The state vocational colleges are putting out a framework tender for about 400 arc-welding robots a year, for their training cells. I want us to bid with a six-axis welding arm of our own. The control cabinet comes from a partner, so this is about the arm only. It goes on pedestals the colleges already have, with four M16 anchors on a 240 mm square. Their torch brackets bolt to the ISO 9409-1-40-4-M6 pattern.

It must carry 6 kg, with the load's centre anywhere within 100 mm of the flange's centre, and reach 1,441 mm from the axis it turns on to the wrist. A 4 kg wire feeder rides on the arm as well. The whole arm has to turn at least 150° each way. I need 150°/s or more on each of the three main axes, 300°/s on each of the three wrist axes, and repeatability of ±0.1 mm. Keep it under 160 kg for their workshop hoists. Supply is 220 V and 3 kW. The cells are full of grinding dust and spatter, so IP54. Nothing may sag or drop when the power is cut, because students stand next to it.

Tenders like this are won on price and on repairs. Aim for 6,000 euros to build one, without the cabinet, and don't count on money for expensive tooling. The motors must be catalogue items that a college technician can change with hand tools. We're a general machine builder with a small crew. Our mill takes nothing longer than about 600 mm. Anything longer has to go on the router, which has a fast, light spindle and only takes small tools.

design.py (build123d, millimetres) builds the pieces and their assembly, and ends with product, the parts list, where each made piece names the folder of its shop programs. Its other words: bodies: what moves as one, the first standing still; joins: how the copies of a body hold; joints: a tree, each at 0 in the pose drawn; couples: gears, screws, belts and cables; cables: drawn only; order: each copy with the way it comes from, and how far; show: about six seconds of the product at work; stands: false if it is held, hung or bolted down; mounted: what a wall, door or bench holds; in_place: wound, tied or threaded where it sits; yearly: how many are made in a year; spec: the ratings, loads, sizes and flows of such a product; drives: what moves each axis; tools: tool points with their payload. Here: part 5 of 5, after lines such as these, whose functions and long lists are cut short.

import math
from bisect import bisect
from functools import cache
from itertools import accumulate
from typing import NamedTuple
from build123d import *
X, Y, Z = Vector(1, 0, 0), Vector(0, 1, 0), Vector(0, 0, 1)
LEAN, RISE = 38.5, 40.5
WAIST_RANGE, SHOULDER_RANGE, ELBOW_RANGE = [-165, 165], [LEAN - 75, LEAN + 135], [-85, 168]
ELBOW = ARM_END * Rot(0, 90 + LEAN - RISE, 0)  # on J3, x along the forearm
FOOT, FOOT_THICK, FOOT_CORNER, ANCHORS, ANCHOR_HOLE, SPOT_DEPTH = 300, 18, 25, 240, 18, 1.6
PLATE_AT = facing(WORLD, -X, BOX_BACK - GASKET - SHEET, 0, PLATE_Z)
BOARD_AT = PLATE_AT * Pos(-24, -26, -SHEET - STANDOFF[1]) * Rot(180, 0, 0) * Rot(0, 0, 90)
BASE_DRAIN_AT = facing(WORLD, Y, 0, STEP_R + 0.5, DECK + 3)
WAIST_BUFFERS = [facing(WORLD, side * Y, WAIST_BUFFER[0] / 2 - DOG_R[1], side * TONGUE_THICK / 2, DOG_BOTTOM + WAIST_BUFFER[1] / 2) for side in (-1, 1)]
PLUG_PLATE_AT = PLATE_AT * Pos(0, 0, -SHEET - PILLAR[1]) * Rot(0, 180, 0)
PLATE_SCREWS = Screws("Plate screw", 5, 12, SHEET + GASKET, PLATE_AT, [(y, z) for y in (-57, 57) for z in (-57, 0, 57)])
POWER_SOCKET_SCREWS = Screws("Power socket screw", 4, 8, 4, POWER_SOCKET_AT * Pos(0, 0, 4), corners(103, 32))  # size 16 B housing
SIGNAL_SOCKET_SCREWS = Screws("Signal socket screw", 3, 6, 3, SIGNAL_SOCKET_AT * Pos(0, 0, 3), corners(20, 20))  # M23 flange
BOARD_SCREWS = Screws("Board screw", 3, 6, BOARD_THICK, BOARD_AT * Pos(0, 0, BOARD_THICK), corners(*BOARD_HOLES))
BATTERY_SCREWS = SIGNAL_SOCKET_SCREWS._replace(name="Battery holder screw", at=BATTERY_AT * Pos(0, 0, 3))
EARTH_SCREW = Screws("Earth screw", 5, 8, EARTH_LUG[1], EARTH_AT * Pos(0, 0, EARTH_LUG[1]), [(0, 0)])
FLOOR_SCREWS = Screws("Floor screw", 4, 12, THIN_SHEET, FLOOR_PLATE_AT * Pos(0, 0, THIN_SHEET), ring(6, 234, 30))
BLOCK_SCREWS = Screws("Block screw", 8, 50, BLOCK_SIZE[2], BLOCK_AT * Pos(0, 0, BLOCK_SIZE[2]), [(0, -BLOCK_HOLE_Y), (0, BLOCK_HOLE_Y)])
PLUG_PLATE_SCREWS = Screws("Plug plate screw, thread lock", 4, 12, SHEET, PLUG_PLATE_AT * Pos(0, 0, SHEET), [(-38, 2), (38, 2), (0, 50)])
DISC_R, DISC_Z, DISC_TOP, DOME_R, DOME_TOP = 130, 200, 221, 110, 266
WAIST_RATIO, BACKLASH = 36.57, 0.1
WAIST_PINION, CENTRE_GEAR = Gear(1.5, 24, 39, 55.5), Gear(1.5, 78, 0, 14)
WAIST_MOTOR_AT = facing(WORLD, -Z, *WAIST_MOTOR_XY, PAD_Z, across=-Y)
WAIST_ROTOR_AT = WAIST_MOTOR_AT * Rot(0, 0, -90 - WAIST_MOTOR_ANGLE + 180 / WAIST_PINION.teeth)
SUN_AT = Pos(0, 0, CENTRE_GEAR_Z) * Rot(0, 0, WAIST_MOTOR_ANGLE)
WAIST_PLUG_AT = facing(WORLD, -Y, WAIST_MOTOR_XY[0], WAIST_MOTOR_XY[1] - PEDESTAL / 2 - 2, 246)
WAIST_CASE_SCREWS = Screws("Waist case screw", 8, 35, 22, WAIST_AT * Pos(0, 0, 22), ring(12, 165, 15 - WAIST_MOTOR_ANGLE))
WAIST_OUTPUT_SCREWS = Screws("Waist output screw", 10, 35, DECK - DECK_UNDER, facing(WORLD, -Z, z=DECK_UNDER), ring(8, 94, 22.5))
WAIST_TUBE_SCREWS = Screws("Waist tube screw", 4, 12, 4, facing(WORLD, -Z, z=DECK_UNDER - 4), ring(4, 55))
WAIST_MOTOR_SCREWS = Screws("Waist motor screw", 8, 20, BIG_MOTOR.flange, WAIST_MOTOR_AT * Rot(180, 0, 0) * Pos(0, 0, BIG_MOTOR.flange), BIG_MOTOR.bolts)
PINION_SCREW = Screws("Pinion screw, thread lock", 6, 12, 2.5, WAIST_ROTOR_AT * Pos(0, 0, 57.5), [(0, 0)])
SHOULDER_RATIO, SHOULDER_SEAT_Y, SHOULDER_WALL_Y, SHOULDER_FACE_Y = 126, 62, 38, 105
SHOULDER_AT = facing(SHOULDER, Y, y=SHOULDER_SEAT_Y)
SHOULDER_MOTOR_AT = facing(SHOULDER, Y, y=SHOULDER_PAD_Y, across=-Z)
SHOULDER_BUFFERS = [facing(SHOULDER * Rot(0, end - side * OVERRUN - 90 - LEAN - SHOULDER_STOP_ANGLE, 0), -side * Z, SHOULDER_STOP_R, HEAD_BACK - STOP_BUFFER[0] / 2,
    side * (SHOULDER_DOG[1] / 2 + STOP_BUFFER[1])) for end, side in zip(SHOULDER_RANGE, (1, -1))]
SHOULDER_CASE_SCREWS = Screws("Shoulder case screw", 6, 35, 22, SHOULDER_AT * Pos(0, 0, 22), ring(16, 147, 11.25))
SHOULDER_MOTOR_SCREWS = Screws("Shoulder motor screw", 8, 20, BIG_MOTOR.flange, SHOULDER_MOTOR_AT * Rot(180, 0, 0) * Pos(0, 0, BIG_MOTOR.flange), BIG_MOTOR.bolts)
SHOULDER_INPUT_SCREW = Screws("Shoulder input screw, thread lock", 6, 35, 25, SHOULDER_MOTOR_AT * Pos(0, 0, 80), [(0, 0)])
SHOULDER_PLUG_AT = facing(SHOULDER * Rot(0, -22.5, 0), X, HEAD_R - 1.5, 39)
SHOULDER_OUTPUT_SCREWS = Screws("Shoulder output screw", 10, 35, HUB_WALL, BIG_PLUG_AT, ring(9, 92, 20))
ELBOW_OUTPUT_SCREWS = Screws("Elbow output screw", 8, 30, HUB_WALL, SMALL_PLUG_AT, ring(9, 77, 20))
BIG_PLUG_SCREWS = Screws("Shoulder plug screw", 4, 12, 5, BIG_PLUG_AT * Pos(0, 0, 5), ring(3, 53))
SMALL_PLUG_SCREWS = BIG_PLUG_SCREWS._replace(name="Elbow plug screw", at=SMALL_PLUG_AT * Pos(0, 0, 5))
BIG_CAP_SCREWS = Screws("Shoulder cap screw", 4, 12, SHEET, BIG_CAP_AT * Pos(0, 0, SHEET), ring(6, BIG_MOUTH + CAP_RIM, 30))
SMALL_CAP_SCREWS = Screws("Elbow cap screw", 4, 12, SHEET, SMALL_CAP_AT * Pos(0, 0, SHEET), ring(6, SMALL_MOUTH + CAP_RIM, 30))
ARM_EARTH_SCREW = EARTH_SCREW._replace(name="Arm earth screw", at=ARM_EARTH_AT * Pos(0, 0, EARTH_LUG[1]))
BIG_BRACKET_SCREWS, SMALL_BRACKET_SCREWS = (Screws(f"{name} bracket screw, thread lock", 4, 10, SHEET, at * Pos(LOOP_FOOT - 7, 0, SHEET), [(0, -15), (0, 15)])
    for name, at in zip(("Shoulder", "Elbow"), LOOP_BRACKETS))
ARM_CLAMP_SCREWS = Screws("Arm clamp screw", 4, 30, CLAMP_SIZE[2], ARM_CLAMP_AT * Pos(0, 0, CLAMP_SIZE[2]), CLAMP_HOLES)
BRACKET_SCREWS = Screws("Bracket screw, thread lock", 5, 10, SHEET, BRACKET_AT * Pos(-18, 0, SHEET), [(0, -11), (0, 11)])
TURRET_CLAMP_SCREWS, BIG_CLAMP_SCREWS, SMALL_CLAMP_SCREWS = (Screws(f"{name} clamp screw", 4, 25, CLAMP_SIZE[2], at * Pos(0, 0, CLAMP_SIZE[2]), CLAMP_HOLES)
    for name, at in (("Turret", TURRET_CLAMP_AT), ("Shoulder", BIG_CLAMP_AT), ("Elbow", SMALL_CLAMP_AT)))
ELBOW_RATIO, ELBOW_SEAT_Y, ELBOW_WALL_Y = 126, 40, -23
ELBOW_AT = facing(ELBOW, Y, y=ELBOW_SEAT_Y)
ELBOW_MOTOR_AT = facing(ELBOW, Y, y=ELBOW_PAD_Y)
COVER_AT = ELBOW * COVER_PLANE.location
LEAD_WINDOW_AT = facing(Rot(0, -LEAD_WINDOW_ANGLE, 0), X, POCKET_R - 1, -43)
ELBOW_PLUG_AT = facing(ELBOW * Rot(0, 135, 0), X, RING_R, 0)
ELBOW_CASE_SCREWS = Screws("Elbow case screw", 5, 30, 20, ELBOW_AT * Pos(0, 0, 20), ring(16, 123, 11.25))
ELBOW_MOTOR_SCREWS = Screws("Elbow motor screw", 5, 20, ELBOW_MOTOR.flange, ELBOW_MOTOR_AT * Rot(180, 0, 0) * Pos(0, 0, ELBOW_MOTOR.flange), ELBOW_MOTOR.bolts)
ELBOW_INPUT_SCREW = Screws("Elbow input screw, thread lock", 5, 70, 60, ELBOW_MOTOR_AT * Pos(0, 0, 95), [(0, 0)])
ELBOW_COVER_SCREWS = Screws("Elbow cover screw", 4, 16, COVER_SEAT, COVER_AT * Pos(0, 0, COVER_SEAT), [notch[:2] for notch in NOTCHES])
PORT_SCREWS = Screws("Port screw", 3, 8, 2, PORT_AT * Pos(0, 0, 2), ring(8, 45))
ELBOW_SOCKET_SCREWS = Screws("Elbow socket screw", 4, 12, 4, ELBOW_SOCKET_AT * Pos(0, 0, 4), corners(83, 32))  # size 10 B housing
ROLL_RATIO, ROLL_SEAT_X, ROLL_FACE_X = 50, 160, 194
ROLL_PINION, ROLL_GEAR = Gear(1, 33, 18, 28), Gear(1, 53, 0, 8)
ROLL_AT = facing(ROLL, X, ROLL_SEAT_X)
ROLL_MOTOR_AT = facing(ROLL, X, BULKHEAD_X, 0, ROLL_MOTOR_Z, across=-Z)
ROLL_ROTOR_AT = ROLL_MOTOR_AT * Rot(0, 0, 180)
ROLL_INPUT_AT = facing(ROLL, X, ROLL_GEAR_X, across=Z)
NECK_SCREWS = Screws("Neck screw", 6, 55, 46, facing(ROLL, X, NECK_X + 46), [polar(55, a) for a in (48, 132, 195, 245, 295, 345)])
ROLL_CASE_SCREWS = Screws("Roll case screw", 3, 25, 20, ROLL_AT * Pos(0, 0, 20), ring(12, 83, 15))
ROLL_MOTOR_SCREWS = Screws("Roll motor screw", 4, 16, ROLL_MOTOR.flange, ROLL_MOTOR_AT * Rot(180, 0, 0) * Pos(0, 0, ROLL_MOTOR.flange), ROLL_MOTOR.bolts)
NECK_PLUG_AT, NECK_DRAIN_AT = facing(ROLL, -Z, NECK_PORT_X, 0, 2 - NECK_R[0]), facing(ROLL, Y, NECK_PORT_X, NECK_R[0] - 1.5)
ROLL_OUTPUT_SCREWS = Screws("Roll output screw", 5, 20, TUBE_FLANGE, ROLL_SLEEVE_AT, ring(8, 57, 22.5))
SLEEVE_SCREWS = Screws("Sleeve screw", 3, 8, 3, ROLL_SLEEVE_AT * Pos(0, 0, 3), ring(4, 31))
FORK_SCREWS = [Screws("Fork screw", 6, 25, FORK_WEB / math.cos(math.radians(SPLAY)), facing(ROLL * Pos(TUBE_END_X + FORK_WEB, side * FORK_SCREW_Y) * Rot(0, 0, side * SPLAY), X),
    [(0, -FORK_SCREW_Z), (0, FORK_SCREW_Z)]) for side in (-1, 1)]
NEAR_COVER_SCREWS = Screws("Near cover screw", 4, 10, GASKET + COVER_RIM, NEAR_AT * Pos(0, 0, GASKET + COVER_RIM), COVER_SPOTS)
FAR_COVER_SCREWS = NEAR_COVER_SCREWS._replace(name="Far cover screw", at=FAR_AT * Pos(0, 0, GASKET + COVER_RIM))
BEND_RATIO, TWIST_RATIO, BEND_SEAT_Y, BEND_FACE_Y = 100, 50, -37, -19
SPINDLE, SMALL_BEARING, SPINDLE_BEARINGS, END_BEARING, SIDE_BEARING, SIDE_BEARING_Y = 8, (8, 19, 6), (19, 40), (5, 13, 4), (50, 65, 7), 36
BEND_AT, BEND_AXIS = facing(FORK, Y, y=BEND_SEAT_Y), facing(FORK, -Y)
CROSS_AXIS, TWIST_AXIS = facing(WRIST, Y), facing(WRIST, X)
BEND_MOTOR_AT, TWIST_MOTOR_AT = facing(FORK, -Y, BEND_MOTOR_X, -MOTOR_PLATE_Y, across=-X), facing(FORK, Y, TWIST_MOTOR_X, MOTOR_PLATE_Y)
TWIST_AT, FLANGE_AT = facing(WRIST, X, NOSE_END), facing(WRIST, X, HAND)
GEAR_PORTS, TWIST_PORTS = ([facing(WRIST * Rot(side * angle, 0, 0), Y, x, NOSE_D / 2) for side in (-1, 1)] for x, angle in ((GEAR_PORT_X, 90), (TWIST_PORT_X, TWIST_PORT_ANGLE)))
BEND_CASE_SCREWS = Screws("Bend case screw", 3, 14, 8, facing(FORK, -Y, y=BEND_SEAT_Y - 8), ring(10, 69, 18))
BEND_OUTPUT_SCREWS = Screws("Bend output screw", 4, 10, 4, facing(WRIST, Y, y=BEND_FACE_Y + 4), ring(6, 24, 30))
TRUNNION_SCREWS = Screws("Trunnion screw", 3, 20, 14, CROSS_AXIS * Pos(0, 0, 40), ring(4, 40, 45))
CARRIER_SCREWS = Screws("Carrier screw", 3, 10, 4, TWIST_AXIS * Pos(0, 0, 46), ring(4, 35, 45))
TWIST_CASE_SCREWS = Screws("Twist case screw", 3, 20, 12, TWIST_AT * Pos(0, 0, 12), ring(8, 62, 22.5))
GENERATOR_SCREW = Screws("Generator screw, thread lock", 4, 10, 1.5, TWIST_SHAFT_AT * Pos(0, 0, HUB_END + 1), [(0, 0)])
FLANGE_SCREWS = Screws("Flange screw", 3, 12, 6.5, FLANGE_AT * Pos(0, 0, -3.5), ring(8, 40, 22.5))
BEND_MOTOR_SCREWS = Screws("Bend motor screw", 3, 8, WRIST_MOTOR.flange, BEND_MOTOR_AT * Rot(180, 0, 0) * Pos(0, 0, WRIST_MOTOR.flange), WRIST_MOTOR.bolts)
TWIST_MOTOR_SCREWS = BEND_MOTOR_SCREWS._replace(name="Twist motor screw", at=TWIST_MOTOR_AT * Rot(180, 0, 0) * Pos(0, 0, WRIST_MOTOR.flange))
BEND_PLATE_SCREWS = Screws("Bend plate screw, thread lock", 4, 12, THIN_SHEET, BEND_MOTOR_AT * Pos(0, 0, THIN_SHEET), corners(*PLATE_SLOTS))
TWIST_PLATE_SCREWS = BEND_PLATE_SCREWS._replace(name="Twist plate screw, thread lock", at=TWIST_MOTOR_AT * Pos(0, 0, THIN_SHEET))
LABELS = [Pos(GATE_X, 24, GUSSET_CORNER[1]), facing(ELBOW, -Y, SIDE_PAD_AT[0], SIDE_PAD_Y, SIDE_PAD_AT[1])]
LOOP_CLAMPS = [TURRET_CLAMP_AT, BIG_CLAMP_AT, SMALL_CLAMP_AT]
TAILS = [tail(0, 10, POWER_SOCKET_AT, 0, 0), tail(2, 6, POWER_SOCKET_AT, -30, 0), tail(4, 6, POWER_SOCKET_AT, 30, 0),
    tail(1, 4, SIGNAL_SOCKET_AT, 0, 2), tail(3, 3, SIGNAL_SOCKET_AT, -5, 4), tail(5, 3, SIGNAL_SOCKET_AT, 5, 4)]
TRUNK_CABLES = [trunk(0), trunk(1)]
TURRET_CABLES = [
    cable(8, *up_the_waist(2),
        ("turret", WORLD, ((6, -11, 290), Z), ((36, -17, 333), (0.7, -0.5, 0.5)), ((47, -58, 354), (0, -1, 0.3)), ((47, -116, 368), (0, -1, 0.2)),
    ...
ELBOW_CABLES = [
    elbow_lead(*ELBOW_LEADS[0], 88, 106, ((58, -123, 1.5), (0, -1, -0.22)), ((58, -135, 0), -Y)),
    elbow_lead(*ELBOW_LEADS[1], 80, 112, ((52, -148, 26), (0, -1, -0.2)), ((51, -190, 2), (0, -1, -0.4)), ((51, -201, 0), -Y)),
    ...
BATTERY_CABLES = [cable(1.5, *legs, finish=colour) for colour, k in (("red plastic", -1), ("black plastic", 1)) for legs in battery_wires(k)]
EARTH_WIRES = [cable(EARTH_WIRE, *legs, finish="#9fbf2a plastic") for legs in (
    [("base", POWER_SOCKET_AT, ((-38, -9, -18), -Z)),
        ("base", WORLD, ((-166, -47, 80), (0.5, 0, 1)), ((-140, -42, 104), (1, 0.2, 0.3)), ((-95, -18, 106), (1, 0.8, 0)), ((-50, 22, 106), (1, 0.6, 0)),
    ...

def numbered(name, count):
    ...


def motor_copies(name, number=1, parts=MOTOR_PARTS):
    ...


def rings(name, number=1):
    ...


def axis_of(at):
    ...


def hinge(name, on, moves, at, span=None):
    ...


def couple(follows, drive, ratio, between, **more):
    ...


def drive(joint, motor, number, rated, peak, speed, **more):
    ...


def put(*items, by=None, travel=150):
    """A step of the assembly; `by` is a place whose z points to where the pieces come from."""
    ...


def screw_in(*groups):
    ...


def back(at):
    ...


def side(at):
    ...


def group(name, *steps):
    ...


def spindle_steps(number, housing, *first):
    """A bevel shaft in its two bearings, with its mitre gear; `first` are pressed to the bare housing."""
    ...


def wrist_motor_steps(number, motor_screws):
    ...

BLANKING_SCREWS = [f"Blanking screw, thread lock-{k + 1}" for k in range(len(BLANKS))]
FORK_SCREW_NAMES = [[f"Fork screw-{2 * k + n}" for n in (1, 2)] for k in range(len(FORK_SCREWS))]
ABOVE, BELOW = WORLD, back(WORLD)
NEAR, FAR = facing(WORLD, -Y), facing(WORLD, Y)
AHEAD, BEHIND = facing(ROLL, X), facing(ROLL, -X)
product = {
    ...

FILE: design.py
    # The ranges are the controller's; J1 to J4 meet their hard stops just beyond them. Each axis has a pair of zero marks.
    "joints": [
        hinge("waist", "base", "turret", Pos(0, 0, DISC_Z), WAIST_RANGE),
        hinge("shoulder", "turret", "upper arm", SHOULDER_AT, SHOULDER_RANGE),
        hinge("elbow", "upper arm", "elbow", back(ELBOW_AT), ELBOW_RANGE),
        hinge("roll", "elbow", "forearm", ROLL_AT, [-170, 170]),
        hinge("bend", "forearm", "wrist", CROSS_AXIS, [-130 - RISE, 130 - RISE]),
        hinge("twist", "wrist", "flange", TWIST_AT, [-360, 360]),
        hinge("centre gear", "turret", "centre gear", SUN_AT),
        hinge("waist rotor", "turret", "waist rotor", back(WAIST_MOTOR_AT)),
        hinge("shoulder rotor", "turret", "shoulder rotor", SHOULDER_MOTOR_AT),
        hinge("elbow rotor", "elbow", "elbow rotor", ELBOW_MOTOR_AT),
        hinge("roll gear", "elbow", "roll gear", ROLL_INPUT_AT),
        hinge("roll rotor", "elbow", "roll rotor", ROLL_MOTOR_AT),
        # the wrist's shafts follow their own joint only; the turn that J5 adds to J6 through the mitre gears is made good by the controller
        hinge("bend shaft", "forearm", "bend shaft", BEND_AXIS * Pos(0, 0, SPINDLE_BEARINGS[1])),
        hinge("bend rotor", "forearm", "bend rotor", BEND_MOTOR_AT),
        hinge("twist shaft", "wrist", "twist shaft", TWIST_AXIS * Pos(0, 0, SPINDLE_BEARINGS[1])),
        hinge("cross shaft", "wrist", "cross shaft", CROSS_AXIS * Pos(0, 0, SPINDLE_BEARINGS[1])),
        hinge("twist rotor", "forearm", "twist rotor", TWIST_MOTOR_AT),
    ],
    "couples": [
        couple("centre gear", "waist", -WAIST_RATIO, ("Waist reducer input", "Waist reducer output"), unit=True),
        couple("waist rotor", "centre gear", -CENTRE_GEAR.teeth / WAIST_PINION.teeth, ("Waist pinion", "Centre gear")),
        couple("shoulder rotor", "shoulder", SHOULDER_RATIO, ("Shoulder reducer input", "Shoulder reducer output"), unit=True),
        couple("elbow rotor", "elbow", ELBOW_RATIO, ("Elbow reducer input", "Elbow reducer output"), unit=True),
        couple("roll gear", "roll", -ROLL_RATIO, ("Roll reducer wave generator", "Roll reducer output"), unit=True),
        couple("roll rotor", "roll gear", -ROLL_GEAR.teeth / ROLL_PINION.teeth, ("Roll pinion", "Roll gear")),
        couple("bend shaft", "bend", BEND_RATIO, ("Bend reducer wave generator", "Bend reducer output"), unit=True),
        couple("bend rotor", "bend shaft", None, ("Motor pulley-1", "Bend pulley-1"), belt="Bend belt-1"),
        couple("twist shaft", "twist", -TWIST_RATIO, ("Twist reducer wave generator", "Twist reducer output"), unit=True),
        couple("cross shaft", "twist shaft", -1, ("Mitre gear-1", "Mitre gear-2")),
        couple("twist rotor", "cross shaft", None, ("Motor pulley-2", "Driven pulley-1"), belt="Twist belt-1"),
    ],
    # The controller takes 0.6 s to full speed at long reach, and holds J1 to J3 to half their speeds there when all three move. With the payload
    # 100 mm out and the wire feeder on, the tilting moments on the bearings of J1 and J4 then reach 955 and 177 of their 980 and 187 N m.
    # The peaks of J2 and J3 come only in an emergency stop, within those bearings' momentary 1,960 and static 770 N m.
    "drives": [
        drive("waist", "Main", 1, 265, 662, 175),
        drive("shoulder", "Main", 2, 412, 1029, 175),
        drive("elbow", "Elbow", 1, 240, 612, 185),
        drive("roll", "Roll", 1, 33, 73, 330),
        drive("bend", "Wrist", 1, 14, 30, 360),
        drive("twist", "Wrist", 2, 7, 23, 600, **{"with": "bend"}),
    ],
    "tools": [{"on": "Tool flange-1", "at": FLANGE_AT.position, "payload_kg": 6}],
    "stands": False,
    "mounted": ["Base-1"],
    # Supply, all from the cabinet. At a stop, and when its own supply fails, it lets the brakes close and keeps the motors holding until they have
    # closed, on stored energy if need be; only then does it cut the drives:
    #   motor power   six servo drives, 3 x 220 V + PE, at the power socket; peak 25 A at J1 and J2, 13 A at J3, 5 A at J4, 3.3 A at J5 and J6.
    #                 J1 and J2 lie on its 40 A poles and their own 30 A plugs; J3 on 16 A poles there and at the elbow, and on 15 A at the trunk's plug
    #   brakes        24 V DC, one switched output for each axis, 3 A in all, at the power socket; in each motor's power cable, with one return in the trunk
    #   encoders      5 V DC 0.9 A and six RS-485 pairs, at the signal socket
    #   back-up       3.6 V 0.2 mA from the battery, through the diodes of the battery board to the back of the signal socket
    # J1 and J2 each have a power cable (4 x 1.5 + 2 x 0.5) and an encoder cable (3 pairs) from the plug plate. J3 to J6 share the power trunk
    # (4 x 1 + 14 x 0.5) and the signal trunk (6 pairs) up to the elbow connector. From there J3 has two cables, and J4, J5 and J6 a hybrid cable each.
    # PE runs from the power socket to the base's earth screw, and in each power cable to its motor, which earths the link that it is screwed to.
    # The upper arm has no motor, and is earthed by a wire from the PE of the elbow connector's hood.
    # The moving cables are rated for a torsion of 360 degrees a metre, and get 320 at most. The waist harness and the elbow harness each go in as one tested part.
    # The battery is changed from outside with the cabinet on; a diode keeps it from being charged, and 100 ohms limit a short circuit.
    # The ties that hold the cables to the sockets' grip frames and to each other are left out
    "cables": [*TAILS, *TRUNK_CABLES, *TURRET_CABLES, *ELBOW_CABLES, *BATTERY_CABLES, *EARTH_WIRES],
    # Every screw but the earth screws gets medium thread lock, and those named so a strong one. Liquid gasket goes on the reducers' output faces, on the
    # joints of floor plate, neck, forearm tube, fork, bend cap, trunnion and elbow cover, and on plugs and screws that are tapped through. The cables are
    # pulled in as each link goes on, and the reducers and mitre gears are greased last, through their ports. None of this is a step here
    "order": [
        put("Base"),
        put("Waist seal", by=ABOVE),
        put("Drain plug-1", by=BASE_DRAIN_AT),
        put("Block dowel-1", "Block dowel-2", by=ABOVE),
        group("stop block", put("Stop block"), *(put(f"Waist buffer-{k + 1}", by=at, travel=40) for k, at in enumerate(WAIST_BUFFERS))),
        put("@stop block", by=ABOVE),
        *screw_in(BLOCK_SCREWS),
        group(
            "turret",
            put("Turret"),
            put("Tube seal", "Waist case O-ring", by=BELOW),
            group("waist reducer", put("Waist reducer case", "Waist reducer output", "Waist reducer input"), put("Centre gear key", by=side(SUN_AT), travel=80),
                put("Centre gear", by=ABOVE), put(*rings("Centre"), by=ABOVE)),
            put("@waist reducer", by=BELOW),
            *screw_in(WAIST_CASE_SCREWS),
            put("Grease nipple-1", by=WAIST_PLUG_AT),
            put("Grease nipple-2", by=SHOULDER_PLUG_AT),
            *(put(f"Stop buffer-{k + 1}", by=at) for k, at in enumerate(SHOULDER_BUFFERS)),
        ),
        put("@turret", by=ABOVE),
        *screw_in(WAIST_OUTPUT_SCREWS),
        put("Waist tube O-ring", by=BELOW, travel=200),
        put("Waist tube", by=BELOW, travel=300),
        *screw_in(WAIST_TUBE_SCREWS),
        put("Waist grommet", by=ABOVE, travel=260),
        group("bracket", put("Harness bracket"), put("Loop clamp-1", by=ABOVE), *screw_in(TURRET_CLAMP_SCREWS)),
        put("@bracket") | {"path": [Z * 40, X * -150]},
        *screw_in(BRACKET_SCREWS),
        put("Main motor O-ring-1", by=ABOVE, travel=260),
        group("waist motor", put(*motor_copies("Main", 1)), put("Main motor key-1", by=side(WAIST_ROTOR_AT), travel=80), put("Waist pinion", by=BELOW),
            put("Pinion washer", by=BELOW), *screw_in(PINION_SCREW)),
        put("@waist motor", by=ABOVE, travel=300),
        *screw_in(WAIST_MOTOR_SCREWS),
        put("Shoulder case O-ring", by=FAR),
        put("Shoulder reducer case", "Shoulder reducer output", "Shoulder reducer input", by=FAR),
        *screw_in(SHOULDER_CASE_SCREWS),
        put("Main motor O-ring-2", by=NEAR),
        group("shoulder motor", put(*motor_copies("Main", 2)), put("Main motor key-2", by=side(SHOULDER_MOTOR_AT), travel=80)),
        put("@shoulder motor", by=NEAR, travel=200),
        *screw_in(SHOULDER_MOTOR_SCREWS, SHOULDER_INPUT_SCREW),
        group(
            "upper arm",
            put("Upper arm"),
            put("Shoulder seal", "Elbow seal", by=NEAR),
            put("Plug O-ring-1", "Plug O-ring-2", by=FAR),
            put("Locating plug-1", "Locating plug-2", by=FAR),
            *screw_in(BIG_PLUG_SCREWS, SMALL_PLUG_SCREWS),
        ),
        put("@upper arm", by=FAR),
        *screw_in(SHOULDER_OUTPUT_SCREWS),
        group(
            "elbow",
            put("Elbow housing"),
            put("Lead grommet") | {"path": [axis_of(ELBOW * LEAD_WINDOW_AT) * -10, Y * -60]},
            put("Elbow case O-ring", by=FAR),
            put("Elbow reducer case", "Elbow reducer output", "Elbow reducer input", by=FAR),
            *screw_in(ELBOW_CASE_SCREWS),
            put("Elbow motor O-ring", by=NEAR),
            group("elbow motor", put(*motor_copies("Elbow")), put("Elbow motor key", by=side(ELBOW_MOTOR_AT), travel=80)),
            put("@elbow motor", by=NEAR),
            *screw_in(ELBOW_MOTOR_SCREWS, ELBOW_INPUT_SCREW),
            put("Grease plug", by=ELBOW_PLUG_AT),
            put("Elbow buffer-1", "Elbow buffer-2", by=FAR),
            put("Dowel-1", "Dowel-2", "Sleeve seal", by=AHEAD),
        ),
        put("@elbow", by=NEAR, travel=300),
        *screw_in(ELBOW_OUTPUT_SCREWS),
        put("Drain plug-2", "Drain plug-3", by=FAR),
        put("Shoulder cap", "Elbow cap", by=FAR),
        *screw_in(BIG_CAP_SCREWS, SMALL_CAP_SCREWS),
        group(
            "neck",
            put("Neck"),
            put("Roll stop pin-1", by=AHEAD),
            put("Grease nipple-3", by=NECK_PLUG_AT),
            put("Drain plug-4", by=NECK_DRAIN_AT),
            group("roll reducer", put("Roll reducer case", "Roll reducer output", "Roll reducer wave generator"),
                put("Roll gear key", by=side(ROLL_INPUT_AT), travel=60), put("Roll gear", by=BEHIND), put("Set screw, thread lock-2", by=side(ROLL_INPUT_AT), travel=60)),
            put("@roll reducer", by=AHEAD),
            *screw_in(ROLL_CASE_SCREWS),
        ),
        put("@neck", by=AHEAD),
        *screw_in(NECK_SCREWS),
        group("roll motor", put(*motor_copies("Roll")), put("Roll motor O-ring", by=AHEAD), put("Roll motor key", by=side(ROLL_ROTOR_AT), travel=60), put("Roll pinion", by=AHEAD),
            put("Set screw, thread lock-1", by=side(ROLL_ROTOR_AT), travel=60)),
        put("@roll motor", by=BEHIND, travel=280),
        *screw_in(ROLL_MOTOR_SCREWS),
        group("forearm tube", put("Forearm tube"), put("Dowel-3", by=AHEAD), put(*numbered("Roll buffer", 4), by=BEHIND),
            group("stop ring", put("Roll stop ring"), put(*numbered("Ring pin", 2), by=AHEAD)), put("@stop ring", by=BEHIND)),
        put("@forearm tube", by=AHEAD),
        *screw_in(ROLL_OUTPUT_SCREWS),
        put("Roll sleeve", by=AHEAD, travel=300),
        *screw_in(SLEEVE_SCREWS),
        put("Roll sleeve liner", by=AHEAD, travel=300),
        group(
            "wrist",
            put("Wrist fork"),
            put("Fork grommet", by=BEHIND),
            group("wrist body", put("Wrist body"), *(put(f"Wrist grease plug-{k + 1}", by=at, travel=40) for k, at in enumerate(GEAR_PORTS + TWIST_PORTS))),
            put("@wrist body", by=TWIST_AXIS),
            put("Bend reducer case", "Bend reducer output", by=NEAR),
            # both bearings are pressed on by their inner rings, the 698 to a depth stop and from the end away from the seal's track; shaft and cap then slide in
            group("bend shaft", put("Bend shaft"), put(*rings("Shaft", 1), by=FAR, travel=30), put("Bend reducer wave generator", by=FAR, travel=30),
                put("Set screw, thread lock-9", by=side(BEND_AXIS), travel=40), put(*rings("End"), by=FAR, travel=30)),
            put("@bend shaft", by=NEAR),
            group("bend cap", put("Bend cap"), put("Bend seal", by=FAR, travel=30), put(*numbered("Bend grease plug", 2), by=NEAR, travel=30)),
            put("@bend cap", by=NEAR),
            *screw_in(BEND_CASE_SCREWS, BEND_OUTPUT_SCREWS),
            # the side bearing is pressed on the bare trunnion, whose head lies on the anvil; a sleeve on its outer ring then presses both into the fork
            group("trunnion", *spindle_steps(1, "Trunnion", rings("Side"), ["Trunnion seal"])),
            put("@trunnion", by=FAR),
            *screw_in(TRUNNION_SCREWS),
            group("carrier", *spindle_steps(2, "Bevel carrier")),
            put("@carrier", by=TWIST_AXIS),
            *screw_in(CARRIER_SCREWS),
            put("Twist reducer wave generator", by=TWIST_AXIS),
            put("Generator washer", by=TWIST_AXIS),
            *screw_in(GENERATOR_SCREW),
            put("Twist reducer case", "Twist reducer output", by=TWIST_AXIS),
            *screw_in(TWIST_CASE_SCREWS),
            put("Tool flange", by=TWIST_AXIS),
            *screw_in(FLANGE_SCREWS),
            put("Bend pulley-1", by=NEAR),
            put("Set screw, thread lock-5", by=side(BEND_AXIS), travel=60),
            put("Driven pulley-1", by=FAR),
            put("Set screw, thread lock-6", by=side(CROSS_AXIS), travel=120),
        ),
        put("@wrist", by=AHEAD),
        *(put(*copies, by=pair.at, travel=300) for copies, pair in zip(FORK_SCREW_NAMES, FORK_SCREWS)),
        group("bend motor", *wrist_motor_steps(1, BEND_MOTOR_SCREWS)),
        put("@bend motor", by=NEAR),
        *screw_in(BEND_PLATE_SCREWS),
        group("twist motor", *wrist_motor_steps(2, TWIST_MOTOR_SCREWS)),
        put("@twist motor", by=FAR),
        *screw_in(TWIST_PLATE_SCREWS),
        # each endless belt is laid over its pulleys with the motor plate slack, then tensioned in the plate's slots
        put("Bend belt") | {"in_place": "wound"},
        put("Twist belt") | {"in_place": "wound"},
        *(put(f"Wrist {piece}-{k}", by=way) for k, way in ((1, NEAR), (2, FAR)) for piece in ("gasket", "cover")),
        *screw_in(NEAR_COVER_SCREWS, FAR_COVER_SCREWS),
        put(*BLANKING_SCREWS[:2], by=NEAR),
        put(*BLANKING_SCREWS[2:], by=FAR),
        put("Elbow connector gasket", by=FAR),
        put("Elbow connector", by=FAR),
        *(group(f"{name} loop bracket", put(f"Loop bracket-{k}"), put(f"Loop clamp-{k + 1}", by=LOOP_CLAMPS[k]), *screw_in(held))
            for name, k, held in (("shoulder", 1, BIG_CLAMP_SCREWS), ("elbow", 2, SMALL_CLAMP_SCREWS))),
        put("@shoulder loop bracket", by=FAR),
        put("@elbow loop bracket", by=FAR),
        put("Harness clamp", "Earth lug-2", by=FAR),
        *screw_in(ELBOW_SOCKET_SCREWS, BIG_BRACKET_SCREWS, SMALL_BRACKET_SCREWS, ARM_CLAMP_SCREWS, ARM_EARTH_SCREW),
        put("Port O-ring", by=NEAR),
        put("Port cap", by=NEAR),
        put("Elbow cover", by=COVER_AT),
        *screw_in(PORT_SCREWS, ELBOW_COVER_SCREWS),
        group(
            "connector plate",
            put("Connector plate"),
            put(*(f"Standoff-{k}" for k in (1, 2, 3, 4)), by=BOARD_AT, travel=30),
            put("Power socket gasket", "Flange gasket-1", "Flange gasket-2", by=PLATE_AT, travel=50),
            put("Power socket", "Signal socket", "Battery holder", by=PLATE_AT, travel=80),
            put("Battery board", by=BOARD_AT, travel=70),
            *screw_in(POWER_SOCKET_SCREWS, SIGNAL_SOCKET_SCREWS, BOARD_SCREWS, BATTERY_SCREWS),
            put("Pillar-1", "Pillar-2", "Pillar-3", by=PLUG_PLATE_AT, travel=80),
            put("Plug plate", by=PLUG_PLATE_AT, travel=80),
            *screw_in(PLUG_PLATE_SCREWS),
            put("Trunk connector", "Motor connector-1", "Motor connector-2", *(f"Encoder connector-{k}" for k in (1, 2, 3)), by=PLUG_PLATE_AT, travel=80),
        ),
        put("Waist tube liner", by=BELOW, travel=300),
        put("Plate gasket", by=PLATE_AT),
        put("@connector plate", by=PLATE_AT),
        *screw_in(PLATE_SCREWS),
        put("Battery", by=PLATE_AT),
        put("Battery cap", by=PLATE_AT),
        put("Earth lug", by=BELOW),
        *screw_in(EARTH_SCREW),
        put("Floor plate", by=BELOW),
        *screw_in(FLOOR_SCREWS),
        *(put(f"Warning label-{k + 1}", by=at, travel=60) for k, at in enumerate(LABELS)),
    ],
    "show": [
        {"move": {"waist": -40, "shoulder": 62, "elbow": -8, "roll": 30, "bend": 8, "twist": -45}, "seconds": 1.3},
        {"move": {"waist": -22, "shoulder": 68, "elbow": -18, "roll": 30, "bend": 14, "twist": -70}, "seconds": 0.6},
        {"move": {"waist": 22, "shoulder": 68, "elbow": -18, "roll": -30, "bend": 14, "twist": 70}, "seconds": 1.6, "steady": True},
        {"move": {"waist": 30, "shoulder": 50, "elbow": -4, "roll": -80, "bend": 30, "twist": 200}, "seconds": 0.8},
        {"move": {"waist": 30, "shoulder": 50, "elbow": -4, "roll": 80, "bend": 30, "twist": -200}, "seconds": 1.4, "steady": True},
        {"move": {"waist": 0, "shoulder": 0, "elbow": 0, "roll": 0, "bend": 0, "twist": 0}, "seconds": 1.3},
    ],
    "spec": {
        "grams": 145000,
        "volts": 220,
        "watts": 3000,
        "ip": 54,
        "mates": [["Tool flange-1", "PCD 40"], ["Base-1", f"holes {ANCHORS}"]],
    },
}
